We supply packaging machines to dealers and line builders, who sell them under their own names or fit them into their packing areas.
They need a self-propelled pallet wrapping robot: a battery cart that drives round a standing pallet and winds stretch film onto it, for sites with no room for a fixed wrapper.

1. Volume: 300 a year.
2. Loads: pallets of 800 x 600 and 1,200 x 800 mm and larger, of any outline, from 100 kg. Film must cover from 60 mm above the floor to 1.9 m.
3. Film: standard 500 mm rolls on a 76 mm core, up to 254 mm across and 17 kg. Stretch it by at least 250% before it reaches the load. Its pull on the load must be adjustable from 20 to 60 N. The robot cuts the film itself.
4. Speed: 40 m/min where people walk, 70 m/min in a fenced area.
5. Safety: it stops when it touches a person and pushes with no more than 300 N. No foot may be trapped under it. It will be assessed to EN 415-6.
6. Power: 24 V, 8 hours per charge, wrapping 12 minutes in each hour. It recharges within 14 hours from a mains socket, through a standard IEC C13 lead.
7. Size, ready to work with steering straight and a full roll: 2.0 m long, 1.4 m wide, 2.5 m high. Mass up to 360 kg without film.
8. Site: dry indoor concrete, 5 to 40 °C, slopes to 2%.
9. Handling: one person guides it between loads. It can be pushed with a flat battery, and lifted onto a lorry in one piece and tied down.
10. Service: a dealer's fitter changes wearing parts with hand tools.
11. The maker is a sheet-metal and machining shop. Its press brake folds lengths up to 1.5 m, and it will not keep steel moulds for large covers.

# The design

## What the loads and the floor ask for

The robot weighs 332 kg, or 349 kg with a full roll. On a 2% slope, with 2% rolling resistance, it needs 349 x 9.81 x 0.04 = 137 N to keep moving, and up to 60 N more against the film's pull: 197 N.

A 100 kg load on a wooden pallet slides at about 0.3 x 981 = 294 N, so whatever follows its outline must press more gently than that.

One lap of a 1,200 x 800 pallet, with the robot's middle 0.8 m off, is 4.0 + 2π x 0.8 = 9 m.

## Choosing the layout

| Choice | Taken | Rejected, and why |
|---|---|---|
| Following the load | Sprung steering, held off by a feeler wheel | Distance sensor and steering motor: at 40 m/min, a lag of 0.1 s is 67 mm of travel |
| Wheels | Two driven, one steered | Four: one lifts on an uneven floor unless it is sprung |
| Stretching the film | Two powered rollers, geared together | Braked rollers: about 11.5 mm² of film at 10 N/mm² puts 115 N on the load; 60 is allowed |
| Mast | Aluminium extrusion | Folded steel: 1,960 mm long, and the brake stops at 1,500 |
| Lift | Toothed belt and self-locking worm | A 20 mm screw of 5 mm lead turns at 672 rpm, close to its whirling speed over 1.7 m |

The batteries lie ahead of the rear axle and the film carriage hangs behind the mast. The load stands on the right, so the robot circles clockwise.

## Steering without a motor

Two tension springs turn the front wheel toward the load with 42 N m straight ahead and 19 N m at 35° right lock. A corner at full speed, with the film's pull, asks for 8. The feeler wheel stands 353 mm ahead of the kingpin, so with the steering straight it presses the load with 42 / 0.353 = 119 N. Turned toward the load, it has a shorter lever and can press harder.

The front wheel trails the kingpin by only 20 mm. The tightest turn then has a radius of 555 / tan 35° − 20 / sin 35° = 758 mm at the axle's middle.

If the load is lost, the springs swing the arm across. From lock to lock they give about 39 N m x 1.22 rad = 48 J. A 70 J hydraulic absorber takes this over the last 24 mm, before the steering pin meets its stop.

The feeler wheel sets in seven heights, 12 mm apart, to suit different pallets.

## Driving, and stopping inside the bumper

A 400 W transaxle gives 17 N m at each wheel: 2 x 17 / 0.145 = 234 N against the 197 needed, with 690 N at peak. At 24 V it reaches 80 m/min.

The bumper is a spring strip behind rubber, with a ribbon switch along it. It has 174 mm before it meets the steering.

- From 45 m/min: 0.04 s of delay, then 2.3 m/s², takes 152 mm.
- In corners only 60 mm is free, so the speed drops to 25 m/min, which takes about 55 mm. Down a 2% slope these two stops grow to about 164 and 58 mm.
- From 80 m/min it takes 440 mm. The key frees that speed for a fenced area only.

## Raising the carriage, and catching it

Carriage and roll weigh about 83 kg (estimate), or 814 N; the lift is rated at 1,500 N. It rises at 56 mm/s. A lap at 80 m/min lasts 6.8 s, so the film climbs 380 mm, less than its width, and the laps overlap. On slower or longer laps the drive slows the lift.

Track rollers stand 260 mm apart in height. With the weight about 0.22 m behind the belt, each of the four loaded ones carries 814 x 0.22 / 0.26 / 2 = 344 N.

The carriage hangs on the belt through two screws in slots. If the belt goes slack they drop 12 mm, and a spring swings a pawl into a rack of 20 mm pitch that stands on the chassis. The frame reaches 152 mm behind the axle, under the rack's full 8 mm, and its rear wall stands under the rack too; an edge at 146 mm would carry only 2.3 mm of the rack's foot. A drop test must prove the catch.

A plate 15 mm above the floor covers the carriage's underside. A foot pushes it up against three switches, which block lowering but leave raising free.

## Stretching film without pulling the load over

Gears of 96, 30 and 24 teeth turn both rollers the same way at 4 to 1, which stretches the film by 300%. The motor's 4.8 N m at the fast roller covers 4.8 / (0.035 x 0.75) = 183 N between the rollers.

A sprung dancer sets the motor's speed and keeps the film between 13 and 70 N. A gate with three idlers presses the film in between the rollers; tipped 40° open, it leaves a gap for threading. A solenoid pushes a blade into the film to cut it.

## Pieces, materials and processes at 300 a year

| Pieces | Material | Process and what it asks |
|---|---|---|
| Chassis, steering support, carriage plates | S235 | Laser, fold, weld, powder coat; deep channels get a welded side |
| Kingpin and its housing | S355 | Turned; bearing seats masked from paint |
| Pawl, catch rack | S355 | Laser-cut |
| Mast | 6063-T6 | Own extrusion, with roller tracks and screw ports in its section |
| Hood, lid, carriage cover, panel housing | ABS | Vacuum formed with draft, then trimmed |
| Rear wheels | A356 | Sand cast, then turned and broached |
| Gears | C45 | Hobbed, teeth induction-hardened |
| Stretch rollers | 6061-T6 tube, EPDM | Sawn, ends milled square, sleeve bonded |
| Bumper | EPDM on spring steel | Moulded flat, bonded to the strip |
| Roll hubs, caps, plugs | Acetal | Turned |
| Switch box | ABS | Injection moulded; small tools |

Motors, drives, batteries, bearings, belts, sensors and small wheels are bought.

## Power and leads

Two 12 V, 125 Ah batteries of 330 x 172 x 220 mm feed an 80 A fuse, a lockable isolator and a contactor. All three motors at rated current draw 45 A. A shift takes 45 x 8 x 0.2 = 72 Ah, plus 3 A x 8 = 24 Ah for the controls: 96 Ah.

Four leads reach the carriage through an energy chain inside the mast. The tiller's leads run down through the hollow kingpin. The stop button, gate, bumper and foot plate go straight to a safety relay on two channels each.

## Lifting it, and the order of assembly

The chassis has two cross tubes, but the centre of mass lies behind a 100 mm fork centred in the rear one, so forks would let the robot tip back. The tubes take lashing straps, and rods in the rear one keep forks out. A hoist lifts the robot by an eye under the lid, with the carriage down. At twice its rated 360 kg, the 10 x 70 beam carries 405 N m over 6,680 mm³: 61 MPa. The toes of the mast's cheeks, 8 x 25 mm, bear more: about 130 MPa, against 235 for S235.

Assembly runs from the welded chassis to transaxle and wheels, steering, bumper, mast and lift, carriage, electrics, batteries, covers and tiller. Holes through mast, trolley and carriage let a key reach the belt clamp, so the belt is changed with the carriage on.

## Check against the brief

The model doesn't yet have the changes that I call for below: it still has the front bumper too far back, the feeler's shorter reach, steering that can press too hard on light loads and the carriage too low for slopes, and it lacks the switching bumpers at the flanks, the rear and the feeler wheel.

- **Pallet sizes:** to be tested. I estimate 36 mm between the robot's flank and the corners of a 600 mm square load, and about half that at the worst tolerances.
- **Light loads:** 119 N against 294 with the steering straight. Turned 20° toward a load whose side lies parallel to the robot, it presses with about 30 / (0.753 x sin 8°) = 286 N, and from 21° on with more than 294, so softer springs or a longer lever must be worked out.
- **Film height:** the roll covers 42 to 2,142 mm, but stretched film narrows, so the lower edge is to be tested. If it rises by more than 60 − 42 = 18 mm, the film must be led lower.
- **Film rolls:** met as drawn; a 254 mm roll passes the roof's edge with 130 − 127 = 3 mm.
- **Stretch and pull:** 300% by gearing and 13 to 70 N by calculation; to be tested with customers' film, as is the cut.
- **Speed:** met on straights, at 45 and 80 m/min; missed in corners among people, where it slows to 25. The bumper must stand further forward: 40 on a slope needs 0.667 x 0.04 + 0.667² / (2 x 2.1) = 0.133 m free there, plus a reserve. Forward alone isn't enough: at full lock the steering's corner lies under the strip's sloping shoulder, where 100 mm forward frees only about 40 mm more. The strip's new shape, its force and its room beside the load have to be worked out together. In a fenced area, a corner at 80 m/min means 1.33² / 0.758 = 2.3 m/s² sideways; stability there with the carriage up is still to be calculated.
- **Touch and push:** met by calculation at the bumper on straights at 40 m/min, where the robot stops in 133 of 174 mm down a slope and the strip gives 250 N at 168; not shown in corners, where 2 mm to spare is too little until the strip is reshaped; missed at the feeler wheel, flanks and rear, where no switch senses a touch. Before release, switching bumpers with enough give to stop in must cover the flanks, the rear and the front of the feeler wheel, whose side runs on the load; the feeler must then hold the right flank further off than 36 mm, and the rear bumper, which has to ride on the carriage, must stay 120 mm off the floor to leave room for a foot. The bumpers' give, and the feeler's new reach and its pressure on the load, have to be worked out. The freed feeler arm's blow must be measured.
- **Feet and EN 415-6:** to be tested and assessed; the carriage comes down at 56 mm/s and must stop within the foot plate's 7 mm of travel.
- **Shift:** met by calculation with new batteries, 96 of 125 Ah. At 5 °C lead-acid gives about 85%: 107 Ah would leave 91, too little for a shift, while 125 x 0.85 = 106 Ah keeps a tenth in reserve, at some cost in mass; to be tested, above all at 5 °C. Aged to 80%, they would give only 85 Ah there, so they must be renewed at 96 / 106 = 90%, or the current cut.
- **Charging:** through a C14 inlet; 125 / 15 = 8.3 h, plus the final stage; to be tested against 14 h.
- **Size:** met as drawn; about 1,730 x 1,220 x 2,240 mm. That leaves 270 mm of length and 180 mm of width for the bumpers to be moved or added and the feeler's longer reach: a tight fit, to be checked on the drawing at 40 m/min. The feeler arm swings out to 1,310 wide, and the raised carriage stands 2,280 high.
- **Mass:** met as drawn, 332 kg. The batteries are about 72 kg of it, estimated from 62 kg for 107 Ah: 62 x 125 / 107. That leaves 28 kg for the added bumpers, to be checked by weighing.
- **Slopes:** met for the drive; clearance to be tested, as tyres and carriage sag a little. The carriage ends 668 mm behind the axle, so where a 2% slope starts it clears the floor by 15 − 13.4 = 1.6 mm. The sag can use that up, so the carriage must ride higher, at least on slopes, before release.
- **Heat:** not shown; the drives and charger under the hood have to be measured at 40 °C.
- **Guiding and pushing:** a tiller guides it, and a wing nut at the rear releases the brake; pushing effort to be tested.
- **Lorry:** by hoist and straps only, once the lifting welds are calculated and proof-loaded. Direct fork lifting would need ballast in the nose, and I keep the mass down instead.
- **Service:** met for the lift belt; other wearing parts to be tried by a fitter.
- **Making:** met; the longest fold is 540 mm of 1,500, and no large cover needs a steel mould.

design.py (build123d, millimetres) builds the pieces and their assembly, and ends with product, the parts list, where each made piece names the folder of its shop programs. Its other words: bodies: what moves as one, the first standing still; joins: how the copies of a body hold; joints: a tree, each at 0 in the pose drawn; stops: copies that meet at the end of a range; couples: gears, screws, belts and cables; followers: pushed along until they touch; rolls: how it runs on the floor; springs: their two ends; cables: drawn only; order: each copy with the way it comes from, and how far; show: about six seconds of the product at work; along: threaded on before the wire is fixed; yearly: how many are made in a year; spec: the ratings, loads, sizes and flows of such a product; drives: what moves each axis; tools: tool points with their payload. Part 1 of 6:

FILE: design.py
"""Self-propelled pallet wrapping robot. Origin on the floor under the rear axle; +x rearward, -y the panel's side."""
import functools
import math

from build123d import *


X, Y, Z, O = Vector(1, 0, 0), Vector(0, 1, 0), Vector(0, 0, 1), Vector(0, 0, 0)
CUT, KEEP = Mode.SUBTRACT, Mode.INTERSECT
BOTH = (-1, 1)
PITCH = {3: 0.5, 4: 0.7, 5: 0.8, 6: 1, 8: 1.25, 10: 1.5, 12: 1.75, 20: 2.5}
CORE = {3: 2.5, 4: 3.3, 5: 4.2, 6: 5, 8: 6.8, 10: 8.5, 12: 10.2}
CLEAR = {3: 3.4, 4: 4.5, 5: 5.5, 6: 6.6, 8: 9, 10: 11, 12: 13.5}

# Chassis
PLATE, HALF, SILL_Z, SIDE_TOP = 6, 350, 24, 272
WALL_X, NOSE_X, STRIP_Z, STRIP_TOP, STRIP_BEND, STRIP_ANGLE, STRIP_LENGTH = -381, -516, 163, 212, -536, 17, 165
WALL_T, DECK_T, DECK_X, BELLY_T, BELLY_X = 8, 10, -725, 12, -180
POCKET_X, POCKET_W, POCKET_H, POCKET_WALL, POCKET_Z = (-437, -211), 150, 50, 5, 218
POCKET_TOP, DECK_Z = POCKET_Z + POCKET_H, POCKET_Z - DECK_T
# The pockets take lashing straps. They lie ahead of the centre of mass, so two stops keep a truck's forks out, and the robot is hoisted by the eye under its lid.
TINE_STOP_D, TINE_STOP_HOLE, TINE_STOP_L, TINE_STOPS = 12, 12.3, 55, [(POCKET_X[1], s * (HALF - 130)) for s in BOTH]
FRAME_X0, FRAME_X1, FRAME_HALF, FRAME_TOP = POCKET_X[1] + POCKET_W / 2, 152, 285, 235  # its rear edge lies under the catch rack's full thickness
AXLE_BOLTS = [(x, s * 240) for s in BOTH for x in (-32, 32)]
CABLE_X, MOTOR_Y, SENSE_Y, BRAKE_Y, MAINS_HOLE, INLET, WALL_HOLE = -100, 190, 150, 235, (78, 250), (250, 150), (270, 110)
ISOLATOR, ISOLATOR_W, ISOLATOR_X, POLE_GAP = (-190, 150), 56, 108, 30  # the battery's main switch in the rear wall
ISOLATOR_SCREWS, POLES = [(a * 35, b * 35) for a in BOTH for b in BOTH], [ISOLATOR[0] - s * POLE_GAP / 2 for s in BOTH]  # plus, minus
FRAME_HOLES = [MAINS_HOLE] + [(CABLE_X, y) for y in (-SENSE_Y, SENSE_Y, MOTOR_Y, BRAKE_Y)] + [(ISOLATOR_X, y) for y in POLES]
GROMMET_D = 22  # the hole of each cable grommet
GUARD_TOP, PAD_H, PAD_X = 312, 8, (-250, 20)
HOOD_STOP_X, HOOD_STOP_Y, HOOD_STOP_SIDE, HOOD_SCREW_H, SOFT_WASHER, SQUEEZE, SHELL_HOLE = 137.5, 200, (-390, 336.5), 42, 3, 0.35, 9
EARTH, RELEASE = (210, 150), (243, 78)  # the earth screw and the brake's release rod in the rear wall

# Rear wheels
WHEEL_D, RIM_D, WHEEL_W, WHEEL_Y, SPOKES, SPOKE_Z, HUB_L, CAP_D = 290, 254, 55, 300, 5, 33, 40, 42
AXLE_Z, AXLE_D = WHEEL_D / 2, 20

# Bumper: half its plan is a straight, a flank arc, a short flat and a nose arc, on the outer face of the spring strip
BUMPER_Z, BUMPER_H, BUMPER_WEB, RIB_H, RIB_W, RIB_PITCH = 40, 114, 6, 12, 30, 42
BAND_HALF, BAND_NOSE, BAND_T, BAND_H, FLANK_R, NOSE_R, FLANK_ANGLE = 334, -1040, 1.2, 100, 650, 245, 35  # the strip gives with 70 N at 20 and 250 N at 168
BUMPER_MID = BUMPER_Z + BUMPER_H / 2
BUMPER_SCREWS = [(x, BUMPER_MID + s * RIB_PITCH / 2) for x in (-405, -450) for s in BOTH]
RIBBON_W, RIBBON_T, RIBBON_END, RIBBON_GROOVE, RIBBON_LEAD = 16, 4, -415, 54, (-428, BUMPER_MID)  # a ribbon switch lies behind the middle rib, from end to end

# Steering
KINGPIN_X, HOUSING_H, LOWER_BEARING_Z, BEARING_GAP, STEER = -555, 100, 238, 50, 35  # at full lock the tiller clears the hood when it is up, and the bumper when it is down
SUPPORT_TOP, SUPPORT_HALF, SUPPORT_T = 204, 38, 8
FRONT_D, FRONT_X = 180, KINGPIN_X + 20  # a short trail keeps the right flank off the corners of a small load
STOP_R, SPRING_Z, SPRING_POST = 100, (245, 297), (-632, 282)
DAMPER_D, DAMPER_R, DAMPER_Z, DAMPER_STROKE, DAMPER_LUG, DAMPER_NUT = 25, 230, 188, 25, (30, 8), 8  # it catches the feeler arm over the last 6 degrees to right lock

# Tiller
TILLER_X, TILLER_W, TILLER_D, TILLER_FOOT, PIVOT_Z, TILLER_DOWN = -841, 40, 30, 112, 90, 50
TILLER_KNEE, TILLER_R, TILLER_SLOPE, TILLER_REACH = 544, 300, 37, 526
LOOP_FROM, LOOP_R, LOOP_HALF, LOOP_D = 346, 83, 193, 20
BOX_FROM, BOX_TO, BOX_HALF, BOX_H, BOX_WALL, BOX_DRAFT = 420, 534, 45, 25, 2.5, 1.5
BOX_SCREWS, BOX_BUTTON = [(x, s * 33) for x in (434, 489) for s in BOTH], (461, 31.5)
TILLER_BOLTS, TILLER_SCREW_Z = [(TILLER_X + 7, z) for z in (131, 176)], 159
EAR_ROD, ANCHOR_ROD, TILLER_SENSOR, SUPPORT_HOLE = (-808, 150), (-686, 160), (-806, 173), (-750, 175)
HEEL, HEEL_DROP, STOP_ROD_D, SLEEVE_D = 24, 45, 16, 12
TILLER_BUFFER_D, TILLER_BUFFER_L, TILLER_BUFFER_Z, TILLER_GIVE = 20, 15, 185, 7  # the rising tiller lands on rubber
STOP_ROD = Vector(TILLER_X, PIVOT_Z) + Vector(HEEL + STOP_ROD_D / 2, 7 - HEEL_DROP).rotate(Axis.Z, TILLER_DOWN)

# Feeler: lengths run from the kingpin along the arm
FEELER_ANGLE, FEELER_R, ARM, ARM_LOW, ARM_HIGH, ARM_KNEES = 28, 753, 30, 190, 229, (386, 484)
ARM_PLATE, ARM_BOLTS = 12, [(x, z) for x in (-630, -530) for z in (146, 184)]
BLOCK_Z, BLOCK_H, BLOCK_T, BLOCK_R, BLOCK_FROM, BLOCK_TO, GUIDE = 190, 58, 4, 40, 616, 765, 40
FEELER_D, FEELER_W, FEELER_Z, FEELER_HUB = 280, 102, 45, 60
SPINDLE_D, SPINDLE_TOP, NOTCH_PITCH, NOTCHES = 22, 323, 12, range(-3, 4)
LATCH_STROKE, TICKS = 4, [BLOCK_Z + BLOCK_H + k * NOTCH_PITCH for k in range(-3, 5)]
SPINDLE_Z, LATCH_Z = FEELER_Z + (FEELER_W - FEELER_HUB) / 2, BLOCK_Z + BLOCK_H / 2

# Hood and lid. Each rib gives the skirt (x, y), the shoulder's knee and the rim round the lid, from the nose to the tail.
HOOD_WALL, LID_WALL, HOOD_Z, HOOD_STEP, HOOD_TAIL_Z = 6, 5, 215, -519, 260
HOOD_NOSE = -778  # a flat low on the nose, which it stands on to be trimmed
ARCH_X, ARCH_Z, ARCH_R, NOTCH_HALF = 18, 168, 152, 128
HOOD_RIBS = [
    ((-781, 0), (-771, 0, 383), (-738, 0, 436)),
    ((-781, 95), (-767, 80, 383), (-733, 68, 437)),
    ((-762, 178), (-742, 146, 386), (-712, 130, 440)),
    ((-748, 212), (-731, 176, 418), (-701, 165, 445)),
    ((-725, 268), (-699, 226, 436), (-688, 179, 460)),
    ((-717, 284), (-674, 243, 468), (-670, 184, 486)),
    ((-698, 296), (-634, 256, 515), (-640, 188, 530)),
    ((-626, 326), (-567, 280, 562), (-590, 192, 588)),
    ((-515, 352), (-460, 309, 596), (-472, 199, 644)),
    ((-340, 361), (-320, 327, 618), (-320, 204, 677)),
    ((-140, 361), (-140, 332, 630), (-140, 206, 693)),
    ((35, 361), (15, 332, 634), (-10, 206, 703)),
    ((119, 361), (98, 332, 632), (34, 204, 707)),
    ((154, 360), (130, 328, 630), (58, 193, 710)),
    ((156, 326), (132, 292, 664), (56, 170, 715)),
    ((156, 230), (130, 212, 708), (58, 126, 721)),
    ((156, 115), (128, 110, 722), (60, 68, 724)),
    ((156, 0), (128, 0, 722), (60, 0, 724)),
]
BAND_RIBS = 3  # on the first ribs the knee is a crease, under a sloping band
LID_MIDDLE, LID_LENGTH, LID_HALF, LID_CROWN, LID_BAND = -344, 400, 206, 736, 26
LID_POST_Y, LID_POST_L, LID_POST_TURN, LID_SLOPE = 140, 182, -50, 20  # one screw draws the lid down on its pads, into a post on the battery bar
LID_GRIP_X, LID_GRIP_W, LID_GRIP_L, LID_GRIP_Z = -100, 40, 150, 716  # a recess for the hand
LID_PAD_RIBS, LID_PAD_RING, LID_PAD_H = [s * rib for rib in (1, 8.3, 9.8, 11.2) for s in BOTH], 9.75, 12

# Mast and lift
MAST_X0, MAST_X1, MAST_HALF, MAST_WALL, MAST_TOP, HEIGHT = -8, 157, 111, 4, 2195, 2235
FLUTE_HALF, FLUTE_DEPTH = 44, 12
SLOT_HALF, TRACK_X, TRACK_W, TRACK_Y, ROLLER_D, TRACK_PLAY, THROW = 60, 131, 41.4, 88, 40, 0.2, 1.5  # THROW is that of the eccentric side rollers
PORTS, PORT_MOUTH = [(x, s * y) for x, y in ((2, 75), (76, 101)) for s in BOTH], 2.5  # open screw ports
CHEEK_T, MAST_BOLTS = 8, [(12, 400), (12, 735)]
CHEEK_GAP, NUT_BAR_SCREWS = 1.5, [(MAST_BOLTS[0][0], z) for z in (450, 660)]  # shims fill the gap between mast and cheek
HOIST_AT, HOIST_D = Vector(-148, 15, 675), 18  # the lifting eye, over the centre of mass, for a 2 t shackle to EN 13889; rated 360 kg, with the carriage down
BEAM_T, BEAM_H, BEAM_TAB, BEAM_Z, BEAM_PLAY = 10, 70, 30, 665, 0.3
EAR_TIP, TOE_H, TOE_SNIPE = HOIST_AT.X - 23, 25, 6  # of the mast's cheeks
CAP_T, LAMP_Z, LAMP_H, LAMP_LONG, LAMP_SHORT = 1.5, 2218, 17, 152, 112
CAP_POSTS = [(90, -55), (90, 20)]
TROLLEY_T, TROLLEY_HALF, TROLLEY_Z, TROLLEY_H, LIFT = 20, 80, 260, 310, 1600
PITCH_ROLLERS, SIDE_ROLLERS, SIDE_ROLLER_Y = (285, 545), (325, 505), TRACK_Y - ROLLER_D / 2 - TRACK_PLAY
NECK_Y, BELT_GUARD, BELT_GUARD_SCREWS = -34, (-4, 76), [(68, 295 + 460 * k) for k in range(5)]
BELT_GUARD_T, BELT_GUARD_R, BELT_GUARD_HOLE = 2, 0.5, 5.8  # a stock flat with rounded edges; holes to ISO 273 coarse
NECK_W, NECK_Z, NECK_RECESS, NECK_WEB = 35, (265, 565), (395, 485), 9  # the block between trolley and carriage bridges the pawl
NECK, NECK_DOWELS, DOWEL_D = [(NECK_Y, z) for z in (293, 330, 508, 552)], [(NECK_Y, z) for z in (275, 530)], 8  # in line with the gap between the pre-stretch rollers
LIFT_TEETH, LIFT_TIP_R, BELT_T, BELT_Y, CLAMP_T, CLAMP_L, CLAMP_Z = 24, 29.9, 2.4, 55, 35.3, 120, 415  # HTD 8M-20
LIFT_X, LIFT_Z, IDLER_Z = TRACK_X - TROLLEY_T / 2 - CLAMP_T - BELT_T - LIFT_TIP_R, 300, 2135
CLAMP_SCREWS, SERVICE_LIFT = [(BELT_Y + a * 17, CLAMP_Z + b * 36) for a in BOTH for b in BOTH], 405  # so far above its place, with the carriage resting on its pawl, a key reaches the belt's clamp
KEY_HOLE, KEY_SLOT, SERVICE_WINDOW = 9, 11, (9, 83, 350, 468)  # through mast, trolley and carriage back to the clamp and slide screws
LIFT_FLANGE = [(LIFT_X + a * 38, LIFT_Z + b * 38) for a in BOTH for b in BOTH]
JACKS, BUFFER, LIMIT, HEAD_HOLE = (BELT_Y - 24, BELT_Y + 24), (TRACK_X - 4, 0), (TRACK_X - 4, -50), (35, -60)
MAST_HOLE, CARRIAGE_HOLE, CLIPS_Z = (16, 480), (NECK_Y, 375), (650, 920, 1190, 1600, 1950)
GUARD_SCREWS = [(18, LIFT_Z + dz) for dz in (-40, 15)]
LIMIT_GAP = 5  # each limit sensor switches 3 before the trolley meets its buffer

# Fall catch. The trolley hangs on two screws of the belt block, in slots. When the belt goes slack they drop, and a spring swings the pawl into the rack.
SLIDE_D, SLIDE_SCREWS, SLACK, BLOCK_FLANGE, BLOCK_BOSS = 12, [(21, CLAMP_Z + s * 40) for s in BOTH], 12, 8, (10, 32)
# Swung in, the pawl stands with a flat sole on the tooth, 16 to 23 beyond its pivot: the load draws it in, and its tail stops on the upper screw at the end of the slot.
PAWL_AT, PAWL_T, PAWL_TAIL, PAWL_END, PAWL_SWING, PAWL_HOOK, PAWL_ANCHOR, HOOK_D = (-40, 462), 8, 2, 88, 11, (94, 8), 367, 4
PAWL_STRUT, PAWL_BITE = 57, 7.5
RACK_TIP, RACK_BACK, RACK_PITCH, RACK_DEPTH, RACK_LAND, RACK_FROM, RACK_TEETH = -56, -82, 20, 9, 4, 382, 83  # its back lies against a rib of the mast
RACK_SCREWS = [((RACK_TIP - RACK_DEPTH + RACK_BACK) / 2, 290 + 215 * k) for k in range(9)]

# Energy chain: it hangs in a U from the mast's left wall, behind the panel, to a bracket on the trolley
CHAIN_X, CHAIN_W, CHAIN_H, CHAIN_R, CHAIN_TAB, CHAIN_TOP, CHAIN_END, BIGHT_Z, BRACKET_T = 50, 34, 15, 48, 2.5, 1240, 325, 305, 4
CHAIN_Y = MAST_WALL - MAST_HALF + CHAIN_H / 2
BRACKET_Y = CHAIN_Y + 2 * CHAIN_R - CHAIN_H / 2
CHAIN_SCREWS, BRACKET_SCREWS = [(CHAIN_X + s * 9, CHAIN_END + 20) for s in BOTH], [(NECK_Y, NECK[1][1] + s * 18) for s in BOTH]

# Panel
PANEL_X, PANEL_Z, PANEL_W, PANEL_H, PANEL_WALL, PANEL_DEPTH, PANEL_SLOPE, DRAFT = 73, 1426, 160, 387, 3, 70, 3, 3
FASCIA_W, FASCIA_H, FASCIA_T, FASCIA_Y, WINDOW_W, WINDOW_H = 130, 312, 3, 25, 110, 298
SCREEN_W, SCREEN_H, SCREEN_Y, BUTTONS, KEY_Y, STOP_Y = 90, 158, 72, [(-43, -63), (43, -63)], -45, -99
PANEL_SCREWS, PANEL_SCREW_Z = (-22, 22), 14
PANEL_FIXINGS, PANEL_HOLE, CLINCH_HOLE = [(x - PANEL_X, y) for y in (-150, 150) for x, _ in CHAIN_SCREWS], (-28, -25), 5.4

# Film carriage
# The gate's three idlers push the film in between the slow and the fast roller, so that it runs in a W and lies 168 degrees round each.
# From there it goes round the guide idler, in a loop round the dancer, and past the exit idler to the load.
BACK_X, BACK_T, BACK_HALF, BASE_Z, FLOOR_T, TOP_Z, POST = 171, 10, 120, 25, 6, 571, 20
FLOOR_Z, ROOF_Z = BASE_Z + FLOOR_T, TOP_Z + PLATE
POSTS, BACK_SCREWS = [(258, -122), (328, 252)], [(BACK_X + BACK_T / 2, y) for y in (-100, 0, 100)]
STRETCH_D, STRETCH_TUBE, STRETCH_Z, STRETCH_L, STRETCH_CENTRES, BEARING_W = 70, 60, 39, 510, 98, 12
TUBE_BORE, TUBE_SEAT_L = STRETCH_TUBE - 6, 25
SLOW = Vector(332, -83)
FAST, SEAT_Z = SLOW + Y * STRETCH_CENTRES, ROOF_Z + BEARING_W
MODULE, WHEEL_TEETH, IDLER_TEETH, PINION_TEETH, GEAR_W = 1.25, 96, 30, 24, 15  # 4 to 1, both rollers the same way round: 300% stretch
PULLEY_TOP, PINION_HUB = 612, 4  # the pinion's hub keeps the teeth clear of the pulley's flange
GEAR_Z = PULLEY_TOP + PINION_HUB
WHEEL_MESH, PINION_MESH = (MODULE * (teeth + IDLER_TEETH) / 2 for teeth in (WHEEL_TEETH, PINION_TEETH))
GEAR_STUD_AT = SLOW + Y.rotate(Axis.Z, -math.degrees(math.acos((WHEEL_MESH ** 2 + STRETCH_CENTRES ** 2 - PINION_MESH ** 2) / (2 * WHEEL_MESH * STRETCH_CENTRES)))) * WHEEL_MESH
BLOCK_SCREWS = [(SLOW.X + s * 27, y) for s in BOTH for y in (SLOW.Y - 26, FAST.Y + 26)]
MOTOR_TEETH, ROLLER_TEETH, FILM_CENTRES, BELT_ANGLE, BELT_SET = 30, 25, 131.2, 112, (-12, 2)  # HTD 5M-15, 400 long; the motor slides in to take it, and out to tension it
BELT_WAY = X.rotate(Axis.Z, BELT_ANGLE)
MOTOR, MOTOR_PILOT, MOTOR_HOLES = FAST + BELT_WAY * FILM_CENTRES, 30, [(a * 28, b * 28) for a in BOTH for b in BOTH]
MOTOR_SCREWS = [MOTOR + Vector(hole).rotate(Axis.Z, BELT_ANGLE) for hole in MOTOR_HOLES]
GUIDE_IDLER, EXIT, GATE_IDLERS = Vector(462, 212), Vector(645, 300), [SLOW + Vector(-26, (k - 0.5) * STRETCH_CENTRES) for k in range(3)]
IDLER_D, IDLER_AXLE, AXLE_GROUND, IDLER_SEAT, IDLER_BEARING_W, SHIM = 22, 10, 9.96, 18.98, 5, 1  # for bearings 6800
DANCER_TUBE, PLUG_FLANGE, PLUG_SEAT, SEAT_DEPTH, REAMER_ROOM = 20, 3, 16.5, 17, 0.4
HUB_TUBE_D, HUB_SPIGOT, HUB_SCREW, HUB_WELL, CORE_RING, CORE_GROOVE = 50, 45.6, 10, 26, 69, (69.8, 16, 21)  # O-ring 69 x 3.5, squeezed 11% by the core
GATE_X, GATE_SIDE, GATE_T, GATE_Z, GATE_TOP, GATE_OPEN, GATE_BAR = 380, -128, 3, FLOOR_Z + 4, 558, 40, 20
NIP_GAP = 6  # between the gate's idlers and the guards on both sides of them: film passes, a finger doesn't
NIP_X, NIP_T, NIP_FLANGE, NIP_TAB = GATE_IDLERS[0].X - IDLER_D / 2 - NIP_GAP, 1.5, 18, 26
NIP_FEET, NIP_HEADS = ([(NIP_X - 15, GATE_IDLERS[1].Y + s * y) for s in BOTH] for y in (60, 18))
HINGE, HINGE_Y, HINGE_PIN = (GATE_X + GATE_BAR / 2, 44), [GATE_IDLERS[1].Y + s * 66 for s in BOTH], 8
GATE_STOP, GATE_LOCK, GATE_SENSOR, GATE_LATCH_STROKE = GATE_IDLERS[-1] - X * (IDLER_D / 2 + 3), Vector(422, -8), Vector(384, 28), 6
DANCER, DANCER_ARM, DANCER_SWING, TAIL = Vector(430, 112), 90, 30, X.rotate(Axis.Z, 170) * 60  # it swings from 13 to 70 N of film tension
DANCER_ROLL, DANCER_HOOK, DANCER_ANCHOR, DANCER_SPRING_Z, LEVER_TOP = DANCER + X * DANCER_ARM, DANCER + TAIL, Vector(388, 279), 554, 566
DANCER_STOPS = [DANCER + Vector(70, s * 13).rotate(Axis.Z, a) for s, a in ((-1, 0), (1, DANCER_SWING))]
DANCER_SENSOR, SENSOR_GAP = DANCER + Vector(-14, 28), 2
CUTTER_Z, CUTTER_ANGLE, CUTTER_STROKE, CUTTER_SCREWS, ROOF_HOLES = 470, -45, 20, [(0, s * 9) for s in BOTH], [(255, 15), (420, 250)]
EYE_AT, EYE_ANGLE, EYE_HOLES = Vector(500, 260), 30, [(0, s * 10) for s in BOTH]
EYE_SCREWS = [EYE_AT + Vector(hole).rotate(Axis.Z, EYE_ANGLE) for hole in EYE_HOLES]
SAFETY_STUDS, SAFETY_SWITCHES = [(205, -105), (400, -143), (625, 310), (215, 150)], [(232, -135), (250, 175), (590, 295)]
SAFETY_Z, SAFETY_T = 15, 3
SAFETY_TRAVEL = BASE_Z - SAFETY_Z - SAFETY_T
ROLL, ROLL_D, FILM_W, CORE_BORE, ROLL_Z, SPINDLE_BAR = Vector(322, -288), 148, 500, 76, 38, 25
COVER_X, COVER_Y, COVER_W, COVER_L, COVER_EDGE, COVER_H, COVER_WALL = 317, 26, 170, 360, 78, 102, 3
COVER_CLIPS, RIM_GAP = [(-1, 70), (1, 130)], 0.3  # a formed cover hangs on its screws, with its rim just clear
JUNCTION_Y = -52
JUNCTION = [(JUNCTION_Y + s * 52, CARRIAGE_HOLE[1]) for s in BOTH]

# Electrics
BATTERY, BATTERY_X, TRAY_T = (330, 172, 220), -342, 3
BATTERY_TOP = POCKET_TOP + TRAY_T + BATTERY[2] - 8
TRAY_SCREWS, TIE_X, TIE_Y = [(x, s * 197) for x in (-490, -200) for s in BOTH], -400, 197
INLET_SCREWS = [(INLET[0], INLET[1] + s * 20) for s in BOTH]
CHARGER, CHARGER_SCREWS = (-325, 268), [(x, y) for x in (-435, -215) for y in (238, 298)]
DESK_X, DESK_T, DESK_HALF, DESK_TOP, DESK_SCREWS = -168, 4, 270, 560, [(-150, y) for y in (-255, -115, 115, 255)]
UNITS = {"Traction drive": (-195, 350, 120, 90, 45), "Main fuse": (-195, 470, 70, 30, 30), "Branch fuses": (-120, 515, 30, 40, 30), "Contactor": (-70, 350, 50, 60, 60),
         "Drive fuses": (0, 291, 60, 30, 30), "Safety relay": (40, 350, 70, 45, 60), "Lift drive": (195, 350, 100, 70, 35), "Film drive": (195, 460, 100, 70, 35)}
BOARD_AT, BOARD_W, BOARD_H, BOARD_T, BOARD_LIFT = (0, 485), 150, 100, 1.6, 10
BOARD_HOLES = [(a * (BOARD_W / 2 - 5), b * (BOARD_H / 2 - 5)) for a in BOTH for b in BOTH] + [(0, b * 26) for b in BOTH]
PLUG_ROWS = {-42: ("supply", "traction drive", "lower limit", "safety relay", "pulse sensor", "lift drive", "film drive", "encoder"),
             42: ("key", "screen", "lamps", "upper limit", "tiller buttons", "tiller sensor", "carriage", "charger")}
BOARD_PLUGS = {name: (16 * (k - 3.5), v) for v, row in PLUG_ROWS.items() for k, name in enumerate(row)}

# Turned pieces: half sections as (radius, z) or (radius, z, chamfer), up the outside and back down the inside
KINGPIN = [(5, 0), (12, 0, 0.5), (12, SUPPORT_T), (20, SUPPORT_T), (20, 36, 1), (16, 36), (16, 42), (12.49, 42), (12.49, 121.5, 0.5), (10, 121.5), (10, 152, 1.5), (5, 152)]
KINGPIN_SEAT, ROLLER_SEAT, GEAR_SEAT = 51.98, 41.98, 25.99  # N7 for bearings 6205 and 6004, M7 for 6000
KINGPIN_SPACER = [(12.6, 0, 0.5), (16, 0, 0.3), (16, BEARING_GAP, 0.3), (12.6, BEARING_GAP, 0.5)]
KINGPIN_HOUSING = [(KINGPIN_SEAT / 2, 0, 0.5), (32.5, 0, 0.5), (32.5, HOUSING_H, 0.5), (KINGPIN_SEAT / 2, HOUSING_H, 0.5), (KINGPIN_SEAT / 2, HOUSING_H - 15), (23, HOUSING_H - 15), (23, 35), (KINGPIN_SEAT / 2, 35)]
PIN_FOOT = (POCKET_Z - 6, SUPPORT_TOP - 6)  # of the spring post on the deck, and the spring pin on the steering support
SPRING_PINS = [[(0, 0), (6, 0, 0.5), (6, 6), (8, 6), (8, SPRING_Z[1] + 27 - foot, 1), (0, SPRING_Z[1] + 27 - foot)] for foot in PIN_FOOT]
HOOK_GROOVES = [[(z - foot - 2.5, z - foot + 2.5) for z in SPRING_Z] for foot in PIN_FOOT]
TILLER_BUSH = [(6.03, 0), (11, 0, 0.5), (11, 5.6), (9.02, 5.6), (9.02, 9.6, 0.3), (6.03, 9.6)]
TILLER_PIN, CLIP_GROOVE = [(0, 0), (9, 0, 0.5), (9, 4), (5.98, 4), (5.98, 85, 0.8), (0, 85)], (80.3, 81.55)  # groove for DIN 6799 size 10
SPINDLE_FOOT = SPINDLE_Z + 0.5
FEELER_SPINDLE = [(0, 0), (10, 0, 0.5), (10, FEELER_HUB - 0.5), (SPINDLE_D / 2, FEELER_HUB - 0.5), (SPINDLE_D / 2, SPINDLE_TOP - SPINDLE_FOOT, 0.5), (0, SPINDLE_TOP - SPINDLE_FOOT)]
HUB_CAP = [(16, 0), (CAP_D / 2 - 0.1, 0, 0.5), (CAP_D / 2 - 0.1, 16), (22, 16), (22, 18, 0.5), (0, 18), (0, 12.5), (16, 12.5)]  # with a lip to prise it off
CAP_RING, CAP_GROOVE = 39, (6, 8.65)  # O-ring 39 x 2, squeezed 25%
ROLLER_STUB = [(0, 0), (13, 0, 0.5), (13, 3.5), (9.99, 3.5), (9.99, 19, 0.5), (0, 19)]  # the lower bearing floats on it, 1.5 above the shoulder
SPIGOT_R = TUBE_BORE / 2 - 0.05
ROLLER_FOOT = [(ROLLER_SEAT / 2, 0, 0.5), (30, 0, 0.5), (30, 3), (SPIGOT_R, 3), (SPIGOT_R, 2 + TUBE_SEAT_L, 1), (18, 2 + TUBE_SEAT_L), (18, BEARING_W), (ROLLER_SEAT / 2, BEARING_W)]
JOURNAL_Z = STRETCH_Z + STRETCH_L - TUBE_SEAT_L
ROLLER_JOURNAL = [(0, 0), (SPIGOT_R, 0, 1), (SPIGOT_R, TUBE_SEAT_L), (30, TUBE_SEAT_L), (30, TUBE_SEAT_L + 3, 0.5), (13, TUBE_SEAT_L + 3), (13, ROOF_Z - JOURNAL_Z), (10, ROOF_Z - JOURNAL_Z), (10, SEAT_Z - JOURNAL_Z - 0.3, 0.5),
                  (7.99, SEAT_Z - JOURNAL_Z - 0.3), (7.99, GEAR_Z + GEAR_W - JOURNAL_Z - 0.5, 0.5), (0, GEAR_Z + GEAR_W - JOURNAL_Z - 0.5)]
PINION_TIP = MODULE * (PINION_TEETH + 2) / 2
PINION_BLANK = [(8, 0, 0.5), (12, 0, 0.5), (12, PINION_HUB), (PINION_TIP, PINION_HUB), (PINION_TIP, PINION_HUB + GEAR_W), (8, PINION_HUB + GEAR_W, 0.5)]
WHEEL_BLANK = [(8, 0, 0.5), (13, 0), (13, 2), (17, 2), (17, GEAR_Z - SEAT_Z), (MODULE * (WHEEL_TEETH + 2) / 2, GEAR_Z - SEAT_Z), (MODULE * (WHEEL_TEETH + 2) / 2, GEAR_Z - SEAT_Z + GEAR_W), (8, GEAR_Z - SEAT_Z + GEAR_W, 0.5)]
GEAR_BEARING_W, IDLER_TIP = 8, MODULE * (IDLER_TEETH + 2) / 2
GEAR_BEARING_Z = GEAR_Z + (GEAR_W - GEAR_BEARING_W) / 2
IDLER_BLANK = [(GEAR_SEAT / 2, 0, 0.5), (IDLER_TIP, 0), (IDLER_TIP, GEAR_W), (11.5, GEAR_W), (11.5, (GEAR_W + GEAR_BEARING_W) / 2), (GEAR_SEAT / 2, (GEAR_W + GEAR_BEARING_W) / 2)]
GEAR_STUD = [(3.3, -8), (4.99, -8, 0.5), (4.99, 0), (8, 0), (8, GEAR_Z - SEAT_Z), (6.5, GEAR_Z - SEAT_Z), (6.5, GEAR_BEARING_Z - SEAT_Z), (4.99, GEAR_BEARING_Z - SEAT_Z),
             (4.99, GEAR_BEARING_Z - SEAT_Z + GEAR_BEARING_W - 0.3, 0.4), (3.3, GEAR_BEARING_Z - SEAT_Z + GEAR_BEARING_W - 0.3)]
IDLER_PLUG = [(5.1, 0), (DANCER_TUBE / 2, 0, 0.3), (DANCER_TUBE / 2, PLUG_FLANGE), (PLUG_SEAT / 2 + 0.05, PLUG_FLANGE), (PLUG_SEAT / 2 + 0.05, 18, 0.8), (5.1, 18)]
SLEEVE_L = BACK_X + BACK_T - TRACK_X + TROLLEY_T / 2 - 0.5
CABLE_SLEEVE = [(10, -2, 1.5), (14, -2, 0.5), (14, 0), (12.04, 0), (12.04, TROLLEY_T), (11.7, TROLLEY_T + 2), (11.7, SLEEVE_L, 0.5), (10, SLEEVE_L, 0.5)]
ANCHOR_L = 27
ANCHOR_POST, ANCHOR_GROOVE = [(0, 0), (6, 0, 0.5), (6, ANCHOR_L, 0.5), (0, ANCHOR_L)], [DANCER_SPRING_Z - TOP_Z + ANCHOR_L + s * 1.5 for s in BOTH]
LOWER_HUB = [(12.65, 0, 0.5), (48, 0, 0.5), (48, ROLL_Z - FLOOR_Z - 2, 0.5), (37.7, ROLL_Z - FLOOR_Z - 2), (37.7, 40, 3), (HUB_SPIGOT / 2, 40), (HUB_SPIGOT / 2, 60, 1), (12.65, 60)]  # for a 76 mm film core
UPPER_HUB = [(17, 0, 0.5), (37.7, 0, 3), (37.7, 35, 1), (HUB_SPIGOT / 2, 35), (HUB_SPIGOT / 2, 55, 1), (12.65, 55), (12.65, HUB_WELL), (17, HUB_WELL)]
HOOK_PIN = [(0, 0), (5, 0, 0.5), (5, 2), (3, 2), (3, 23, 0.5), (0, 23)]
BLADE_GUARD = [(15.1, 0), (20, 0, 0.5), (20, 17, 2), (8, 17), (8, 55, 1), (5.5, 55), (5.5, 14), (15.1, 14)]


# Ways of drawing


def on(at, way=Z, x=None):
    """A place whose z points along way."""
    return Location(Plane(origin=at, z_dir=way, x_dir=x))


def level(z):
    return Plane.XY.offset(z)


def side(y):
    """Draw in (x, z); a positive depth runs toward -y."""
    return Plane.XZ.offset(-y)


def across(x):
    """Draw in (y, z); a positive depth runs toward +x."""
    return Plane.YZ.offset(x)


def outline(points, plane=Plane.XY):
    """A sketch of corners (u, v) or (u, v, radius)."""
    corners = []
    for before, p, after in zip([points[-1], *points], points, [*points[1:], points[0]]):
        at, radius = Vector(p[0], p[1]), p[2] if len(p) > 2 else 0
        a, b = ((Vector(q[0], q[1]) - at).normalized() for q in (before, after))
        half = math.radians(a.get_angle(b)) / 2
        corners.append([at + a * (radius / math.tan(half)), at + (a + b).normalized() * (radius / math.sin(half) - radius), at + b * (radius / math.tan(half))] if radius else [at])
    with BuildSketch(plane) as sketch:
        with BuildLine():
            for corner, following in zip(corners, corners[1:] + corners[:1]):
                if len(corner) == 3:
                    ThreePointArc(*corner)
                if (following[0] - corner[-1]).length > 1e-6:
                    Line(corner[-1], following[0])
        make_face()
    return sketch.sketch


def oblong(u0, u1, v0, v1, r=0):
    return [(u0, v0, r), (u1, v0, r), (u1, v1, r), (u0, v1, r)]


def centred(w, h, r=0, u=0, v=0):
    return oblong(u - w / 2, u + w / 2, v - h / 2, v + h / 2, r)


def mirrored(half):
    """Completes an outline that is symmetric about its first axis."""
    return half + [(p[0], -p[1], *p[2:]) for p in half[::-1] if p[1]]


def prism(plane, points, depth, mode=Mode.ADD):
    extrude(outline(points, plane), amount=depth, dir=plane.z_dir, mode=mode)


def block(x0, x1, y0, y1, z0, z1, mode=Mode.ADD):
    prism(level(z0), oblong(x0, x1, y0, y1), z1 - z0, mode)


def rounds(plane, spots, d, depth, mode=Mode.ADD):
    with BuildSketch(plane) as sketch:
        with Locations(*[tuple(spot)[:2] for spot in spots]):
            Circle(d / 2)
    extrude(sketch.sketch, amount=depth, dir=plane.z_dir, mode=mode)


def holes(plane, spots, d, depth):
    rounds(plane, spots, d, depth, CUT)


def disc(d, z0, z1, mode=Mode.ADD):
    rounds(level(z0), [O], d, z1 - z0, mode)


def hexagon(flats, z0, z1, mode=Mode.ADD):
    with BuildSketch(level(z0)) as sketch:
        RegularPolygon(flats / 2, 6, major_radius=False)
    extrude(sketch.sketch, amount=z1 - z0, mode=mode)


def chamfered(profile):
    """A half section with its chamfers drawn out."""
    points = []
    for before, p, after in zip([profile[-1], *profile], profile, [*profile[1:], profile[0]]):
        at = Vector(p[0], p[1])
        points += [at + (Vector(q[0], q[1]) - at).normalized() * p[2] for q in (before, after)] if len(p) > 2 and p[2] else [at]
    return [(p.X, p.Y) for p in points]


def turn(profile, mode=Mode.ADD):
    revolve(outline(chamfered(profile), Plane.XZ), Axis.Z, mode=mode)


def sunk(at, way, profile):
    """Cuts a half section (radius, depth) into the piece, about an axis along way."""
    revolve(outline(profile, Plane(origin=at, x_dir=Plane(origin=at, z_dir=way).x_dir, z_dir=Plane(origin=at, z_dir=way).x_dir.cross(way))), Axis(at, way), mode=CUT)


def tapped(at, way, d, depth):
    """A blind thread, with the tap drill's run-out and point under it."""
    core, drilled = CORE[d] / 2, depth + 3 * PITCH[d]
    sunk(at, way, [(0, 0), (d / 2, 0), (d / 2, depth), (core, depth), (core, drilled), (0, drilled + 0.6 * core)])


def countersunk(at, way, d, depth):
    """For ISO 10642."""
    sunk(at, way, [(0, 0), (1.12 * d, 0), (CLEAR[d] / 2, 1.12 * d - CLEAR[d] / 2), (CLEAR[d] / 2, depth), (0, depth)])


def fold(plane, line, t, r, depth):
    """Bent sheet of thickness t that lies left of the line; r is the inner radius, unless a corner gives its own."""
    near, far = [], []
    for k, p in enumerate(line):
        at, inner = Vector(p[0], p[1]), p[2] if len(p) > 2 else r
        a = (at - Vector(*line[k - 1][:2]) if k else Vector(*line[1][:2]) - at).normalized()
        b = (Vector(*line[k + 1][:2]) - at).normalized() if k < len(line) - 1 else a
        other = at + Z.cross(a + b) * (t / (1 + a.dot(b)))
        radii = (0, 0) if k in (0, len(line) - 1) else (inner + t, inner) if a.cross(b).Z > 0 else (inner, inner + t)
        near.append((at.X, at.Y, radii[0]))
        far.append((other.X, other.Y, radii[1]))
    prism(plane, near + far[::-1], depth)


def keyway(bore, width, reach, z0, z1):
    """DIN 6885 keyway in a hub, toward +x."""
    block(0, bore / 2 + reach, -width / 2, width / 2, z0, z1, CUT)


def key_seat(d, width, depth, z0, z1):
    """DIN 6885 seat in a shaft, toward +x."""
    prism(across(d / 2 - depth), oblong(-width / 2, width / 2, z0, z1, width / 2), d, CUT)


def turned(profile):
    with BuildPart() as part:
        turn(profile)
    return part.part


def rod(d, z0, z1):
    return turned([(0, z0), (d / 2, z0), (d / 2, z1), (0, z1)])


def tube(outer, inner, length):
    return turned([(inner / 2, 0), (outer / 2, 0), (outer / 2, length), (inner / 2, length)])


def blend(points, t, closed):
    """The point at t of the cubic B-spline that these points control; an open one ends in its first and last."""
    n, i = len(points), math.floor(t)
    if closed:
        four = [points[(i + k) % n] for k in (-1, 0, 1, 2)]
    else:
        i = min(max(i, 0), n - 2)
        four = [points[0] * 2 - points[1], *points, points[-1] * 2 - points[-2]][i:i + 4]
    f = t - i
    shares = ((1 - f) ** 3, 3 * f ** 3 - 6 * f * f + 4, -3 * f ** 3 + 3 * f * f + 3 * f + 1, f ** 3)
    return sum((p * (s / 6) for p, s in zip(four, shares)), O)


def whole(ring):
    return ring + [Vector(p.X, -p.Y, p.Z) for p in ring[-2:0:-1]]


def closed(points):
    return Wire([Edge.make_spline(points, periodic=True, parameters=list(range(len(points) + 1)))])


def skin_point(net, u, t):
    """A point of the surface that the rings control, and the way into it."""
    at = lambda u, t: blend([blend(rib, t, False) for rib in zip(*net)], u, True)
    return at(u, t), (at(u + 0.01, t) - at(u - 0.01, t)).cross(at(u, t + 0.01) - at(u, t - 0.01)).normalized()


def skin(rings, wall=0):
    """A smooth solid, symmetric about XZ, lofted over half rings from the skirt inward; with wall, the room under it."""
    net = [whole(ring) for ring in rings]
    count, last, sections = 3 * len(net[0]), 3 * (len(net) - 1), []
    for j in range(last + 1):
        row, before, after = ([blend(rib, j / 3 + d, False) for rib in zip(*net)] for d in (0, -0.01, 0.01))
        points = []
        for u in (i / 3 for i in range(count)):
            inward = (blend(row, u + 0.01, True) - blend(row, u - 0.01, True)).cross(blend(after, u, True) - blend(before, u, True)).normalized()
            points.append(blend(row, u, True) + inward * wall)
        if j in (0, last):
            middle = sum(points, O) / count
            up = sum(((a - middle).cross(b - middle) for a, b in zip(points, points[1:] + points[:1])), O).normalized()
            points = [p - up * (p - middle).dot(up) for p in points]
        sections.append(closed(points))
    return Solid.make_loft(sections)


# Hood, lid and covers


def rim(along=0, inward=0, drop=0):
    """The hood's rim round the lid, drawn in at its ends and sides, and lowered."""
    return [Vector(LID_MIDDLE + (x - LID_MIDDLE) * (1 - along / LID_LENGTH), y * (1 - inward / LID_HALF), z - drop) for _, _, (x, y, z) in HOOD_RIBS]


def rim_line(along, inward):
    """Points on that ring's smooth curve."""
    ring = whole(rim(along, inward))
    return [blend(ring, i / 3, True) for i in range(3 * len(ring))]


def rim_prism(along, inward, mode):
    extrude(Face(closed([Vector(p.X, p.Y, 300) for p in rim_line(along, inward)])), amount=500, dir=Z, mode=mode)


HOOD_OPENING, LID_EDGE = (48, 50), (24, 25)


def hood_rings():
    skirt = [Vector(x, y, HOOD_Z - 12) for (x, y), _, _ in HOOD_RIBS]
    knee = [Vector(k) for _, k, _ in HOOD_RIBS]

    def between(low, high, shares):
        return [[a + (b - a) * f for a, b in zip(low, high)] for f in shares]

    def middle(size):
        return [Vector(LID_MIDDLE + (p.X - LID_MIDDLE) * size, p.Y * size * 0.8, 630 + 0.25 * (p.X - LID_MIDDLE) * size) for p in rim()]

    def creased(low, high, band, blended):
        return [a[:BAND_RIBS] + b[BAND_RIBS:] for a, b in zip(between(low, high, band), between(low, high, blended))]

    wall = creased(skirt, knee, (0, 0.36, 0.7, 0.92, 1), (0, 0.3, 0.58, 0.82, 1))
    shoulder = creased(knee, rim(-13, -11, 2), (0.24, 0.66, 1), (0.48, 0.74, 1))
    recess = [rim(8, 8, 0), rim(15, 17, 27), rim(29, 32, 28), rim(55, 58, 28)]
    scrap = between(rim(100, 85, 28), middle(0.6), (0.1,)) + between(rim(170, 110, 28), middle(0.5), (0.6,)) + [middle(0.38), middle(0.25)]
    return wall + shoulder + recess + scrap


def lid_rings():
    def crown(p):
        run = max(0.0007 * p.Y ** 2 - p.X, 0) / 734
        return Vector(p.X, p.Y, 400 + (LID_CROWN - 400) * (1 - run ** 2.35) ** (1 / 2.35) - 0.0008 * p.Y ** 2)

    scrap = [[Vector(p.X, p.Y, 370) for p in rim(-75, -75)], [Vector(p.X, p.Y, (p.Z + 345) / 2) for p in rim(-58, -58)], rim(-40, -40, 17), rim(-12, -12, 16)]
    flange = [rim(12, 13, 13), rim(31, 33, 13)]
    def risen(along, inward, rise, under=0):
        return [Vector(p.X, p.Y, min(crown(p).Z - under, p.Z + rise)) for p in rim(along, inward)]

    band = [risen(32, 34, LID_BAND - 14, 14), risen(35, 37, LID_BAND), risen(46, 51, LID_BAND + 26), risen(62, 64, LID_BAND + 68)]
    return scrap + flange + band + [[crown(p) for p in rim(*by)] for by in ((92, 81), (138, 103), (205, 130), (280, 158), (350, 182))]


@functools.cache
def hood_body(wall=0):
    return skin(hood_rings(), wall)


@functools.cache
def lid_body(wall=0):
    """The recess has 10 degrees of draft, and blends into the crown and its floor."""
    grow, floor = wall * math.tan(math.radians(45 - 10 / 2)), Vector(LID_GRIP_X, 0, LID_GRIP_Z - wall)
    with BuildPart() as body:
        add(skin(lid_rings(), wall))
        extrude(outline(centred(LID_GRIP_W + 2 * grow, LID_GRIP_L + 2 * grow, 16 + grow, LID_GRIP_X), level(floor.Z)), amount=40, taper=-10, mode=CUT)
        fillet([e for e in body.edges() if e.bounding_box().min.Z > floor.Z + 1 and (e.center() - floor).length < 0.6 * LID_GRIP_L], 7 - wall)
        fillet(body.faces().filter_by(Plane.XY).sort_by_distance(floor)[0].edges(), 4 + wall)
    return body.part


HOOD_SILL = [(HOOD_STEP, HOOD_Z - 30), (HOOD_STEP, SIDE_TOP, 6), (-480, SIDE_TOP), (PAD_X[0] - 30, SIDE_TOP + PAD_H), (PAD_X[0] + 30, SIDE_TOP + PAD_H), (-74, 286),
             (ARCH_X, HOOD_TAIL_Z), (200, HOOD_TAIL_Z), (200, HOOD_Z - 30)]
HOOD_STOPS = [*(Pos(HOOD_STOP_X, s * HOOD_STOP_Y, FRAME_TOP) for s in BOTH), Location((*HOOD_STOP_SIDE, POCKET_TOP), (0, 0, 94)) * Rot(0, -5, 0)]  # the third leans with the hood's side
HOOD_FIXINGS = [at * on((PLATE, 0, HOOD_SCREW_H), X) for at in HOOD_STOPS]
LID_POST, LID_SCREW = Location((TIE_X, LID_POST_Y, BATTERY_TOP + 3), (0, 0, LID_POST_TURN)), Location((-2, 0, LID_POST_L), (0, -LID_SLOPE, 0)) * Pos(18, 0, 0)
HOOD_HOLES = [((at * Pos(0, 0, SOFT_WASHER + HOOD_WALL / 2)).position, way) for at, way in zip(HOOD_FIXINGS, (X, X, Y))]
LID_HOLE = (LID_POST * LID_SCREW * Pos(0, 0, SOFT_WASHER + LID_WALL / 2)).position

LID_NOTCH = oblong(MAST_X0 - 10, 250, -NOTCH_HALF, NOTCH_HALF, 8)


def hood_sill():
    """What is trimmed from the skirt, seen from the side."""
    with BuildSketch(side(400)) as sill:
        add(outline(HOOD_SILL))
        with Locations((ARCH_X, ARCH_Z)):
            Circle(ARCH_R)
    return sill.sketch


def make_hood():
    with BuildPart() as scrap:
        extrude(hood_sill(), amount=800, dir=-Y)
        block(-900, 200, -400, 400, 0, HOOD_Z)
        block(-900, HOOD_NOSE, -400, 400, 0, 400)
        block(-60, 200, -NOTCH_HALF, NOTCH_HALF, HOOD_Z, 800)
    with BuildPart() as hood:
        add(hood_body())
        add(hood_body(HOOD_WALL), mode=CUT)
        add(scrap.part, mode=CUT)
        rim_prism(*HOOD_OPENING, CUT)
        for at, way in HOOD_HOLES:
            holes(Plane(on(at, way)).offset(-HOOD_WALL), [O], SHELL_HOLE, 2 * HOOD_WALL)
    return hood.part


def make_lid():
    with BuildPart() as lid:
        add(lid_body())
        rim_prism(*LID_EDGE, KEEP)
        add(lid_body(LID_WALL), mode=CUT)
        prism(level(600), LID_NOTCH, 200, CUT)
        holes(level(LID_HOLE.Z - 2 * LID_WALL), [LID_HOLE], SHELL_HOLE, 4 * LID_WALL)
    return lid.part


def lid_pads():
    """Where the lid's pads stand on the hood's sunken flange."""
    net = [whole(ring) for ring in hood_rings()]
    spots = [(*skin_point(net, rib, LID_PAD_RING), skin_point(net, rib + 0.001, LID_PAD_RING)[0]) for rib in LID_PAD_RIBS]
    return [on(at + inward * 0.3, -inward, (ahead - at).normalized()) for at, inward, ahead in spots]


def lid_pad():
    with BuildPart() as pad:
        block(-15, 15, -4, 4, 0, LID_PAD_H)
    return pad.part


def drafted(w, h, r, wall, below, top):
    """The sides of a formed cover, inset by wall, from below its rim up to top."""
    lean = math.tan(math.radians(DRAFT))
    grow = below * lean - wall / math.cos(math.radians(DRAFT))
    extrude(outline(centred(w + 2 * grow, h + 2 * grow, r + grow), level(-below)), amount=top + below, taper=DRAFT)


def cover_body(wall=0, below=0):
    """The carriage's cover is arched along its length."""
    radius = (COVER_L / 2) ** 2 / (2 * (COVER_H - COVER_EDGE)) + (COVER_H - COVER_EDGE) / 2
    with BuildPart() as body:
        drafted(COVER_W, COVER_L, 16, wall, below, COVER_H + 10)
        rounds(across(-COVER_W), [(0, COVER_H - radius)], 2 * (radius - wall), 2 * COVER_W, KEEP)
        fillet([e for e in body.edges() if e.bounding_box().min.Z > COVER_H / 2], 7 - wall)
    return body.part


CLIP_Z = 18


def cover_screw(s, y):
    """Where a screw bears on the cover's front (-1) or rear wall, and the way its head faces."""
    return Vector(s * (COVER_W / 2 - CLIP_Z * math.tan(math.radians(DRAFT))), y - COVER_Y, CLIP_Z), Vector(s, 0, 0).rotate(Axis.Y, -s * DRAFT)


def make_carriage_cover():
    with BuildPart() as cover:
        add(cover_body(0, -RIM_GAP))
        add(cover_body(COVER_WALL, 2), mode=CUT)
        for clip in COVER_CLIPS:
            holes(Plane(on(*cover_screw(*clip))).offset(1), [O], CLEAR[4], -6)
    return cover.part


FACE = Plane(origin=(0, 0, PANEL_DEPTH), x_dir=X, z_dir=Z.rotate(Axis.X, -PANEL_SLOPE))


def panel_body(wall=0, below=0):
    """The panel's face leans back, and falls away in a chin below the buttons."""
    slope, chin, foot = math.tan(math.radians(PANEL_SLOPE)), -142, -PANEL_H / 2 - 10
    knee = PANEL_DEPTH - chin * slope
    with BuildPart() as body:
        drafted(PANEL_W, PANEL_H, 28, wall, below, PANEL_DEPTH + 20)
        prism(across(-PANEL_W), [(foot, -20), (PANEL_H, -20), (PANEL_H, PANEL_DEPTH - PANEL_H * slope - wall), (chin + 0.22 * wall, knee - 1.01 * wall, 30 - wall), (foot, knee - 0.55 * (chin - foot) - 1.14 * wall)], 2 * PANEL_W, KEEP)
        top = [f for f in body.faces() if f.normal_at().Z > 0.5]
        fillet([e for f in top for e in f.edges() if abs(e.center().X) > 1 or abs(e.center().Y) > PANEL_H / 2 - 10], 9 - wall)
    return body.part


PANEL_WINDOW = centred(WINDOW_W, WINDOW_H, 12, 0, FASCIA_Y)


def panel_screws():
    """Where the four screws bear on the housing's top and bottom, and the way their heads face."""
    return [(Vector(x, s * (PANEL_H / 2 - PANEL_SCREW_Z * math.tan(math.radians(DRAFT))), PANEL_SCREW_Z), Vector(0, s, 0).rotate(Axis.X, s * DRAFT)) for s in BOTH for x in PANEL_SCREWS]


def make_panel_housing():
    with BuildPart() as housing:
        add(panel_body(0, -RIM_GAP))
        add(panel_body(PANEL_WALL, 2), mode=CUT)
        prism(level(40), PANEL_WINDOW, 60, CUT)
        for at, way in panel_screws():
            holes(Plane(on(at, way)).offset(1), [O], CLEAR[4], -6)
    return housing.part


def make_panel_back():
    lean = math.tan(math.radians(DRAFT))
    half = PANEL_H / 2 - PANEL_WALL / math.cos(math.radians(DRAFT)) - 0.1
    with BuildPart() as back:
        fold(across(-55), [(-half + 24 * lean, 24), (-half, 0), (half, 0), (half - 24 * lean, 24)], 2, 2, 100)
        holes(level(0), PANEL_FIXINGS, CLEAR[5], 2)
        holes(level(0), [PANEL_HOLE], GROMMET_D, 2)
        for at, way in panel_screws():
            holes(Plane(on(at, way)), [O], CLINCH_HOLE, -8)
    return back.part


def make_fascia():
    with BuildPart() as fascia:
        prism(level(0), centred(FASCIA_W, FASCIA_H, 16, 0, FASCIA_Y), FASCIA_T)
        prism(level(0), centred(SCREEN_W + 0.6, SCREEN_H + 0.6, 1, 0, SCREEN_Y), FASCIA_T, CUT)
        holes(level(0), [*BUTTONS, (0, KEY_Y)], 16.3, FASCIA_T)
        holes(level(0), [(0, STOP_Y)], 22.3, FASCIA_T)
    return fascia.part


def make_hood_pad():
    with BuildPart() as pad:
        prism(across(-20), oblong(-8, 8, 0, PAD_H), 40)
    return pad.part


# Chassis

WHEEL_GAP = WHEEL_D / 2 + 7
SIDE_REAR = [(WALL_X, STRIP_Z), (WALL_X, SILL_Z), (0, SILL_Z), (0, SIDE_TOP), (NOSE_X, SIDE_TOP)]


def side_openings(y):
    holes(side(y), [(0, AXLE_Z)], 2 * WHEEL_GAP, PLATE)
    for x in POCKET_X:
        prism(side(y), centred(POCKET_W - 2 * POCKET_WALL, POCKET_H - 2 * POCKET_WALL, 3, x, POCKET_Z + POCKET_H / 2), PLATE, CUT)


def make_left_side():
    tip = Vector(STRIP_BEND, -HALF) + Vector(-STRIP_LENGTH, 0).rotate(Axis.Z, -STRIP_ANGLE)
    with BuildPart() as plate:
        prism(side(PLATE - HALF), [*SIDE_REAR, (NOSE_X, STRIP_TOP), (NOSE_X - 4, STRIP_TOP), (NOSE_X - 4, STRIP_Z)], PLATE)
        fold(level(STRIP_Z), [(tip.X, tip.Y), (STRIP_BEND, -HALF), (NOSE_X - 4, -HALF)], PLATE, 8, STRIP_TOP - STRIP_Z)
        side_openings(PLATE - HALF)
    return plate.part


def make_right_side():  # notched for the feeler arm
    with BuildPart() as plate:
        prism(side(HALF), [*SIDE_REAR, (NOSE_X, POCKET_Z - 2), (-358, POCKET_Z - 2), (-358, 236, 8), (-300, 236, 10), (-300, STRIP_Z, 10)], PLATE)
        side_openings(HALF)
    return plate.part


def fork_pocket():
    with BuildPart() as pocket:
        prism(side(HALF - PLATE), centred(POCKET_W, POCKET_H, 8), 2 * (HALF - PLATE))
        prism(side(HALF - PLATE), centred(POCKET_W - 2 * POCKET_WALL, POCKET_H - 2 * POCKET_WALL, 3), 2 * (HALF - PLATE), CUT)
    return pocket.part


def drilled_pocket(x):
    spots = TRAY_SCREWS + CHARGER_SCREWS + DESK_SCREWS + [(TIE_X, s * TIE_Y) for s in BOTH]
    with BuildPart() as pocket:
        add(fork_pocket())
        holes(level(POCKET_H / 2), [(u - x, v) for u, v in spots if abs(u - x) < POCKET_W / 2], 5, -POCKET_WALL)
    return pocket.part


def make_front_pocket():
    return drilled_pocket(POCKET_X[0])


def make_rear_pocket():
    with BuildPart() as pocket:
        add(drilled_pocket(POCKET_X[1]))
        holes(level(POCKET_H / 2), [(0, y) for _, y in TINE_STOPS], TINE_STOP_HOLE, -POCKET_H)
    return pocket.part


def make_tine_stop():  # stands through both walls of the rear pocket, and is welded under it
    return rod(TINE_STOP_D, -TINE_STOP_L, 0)
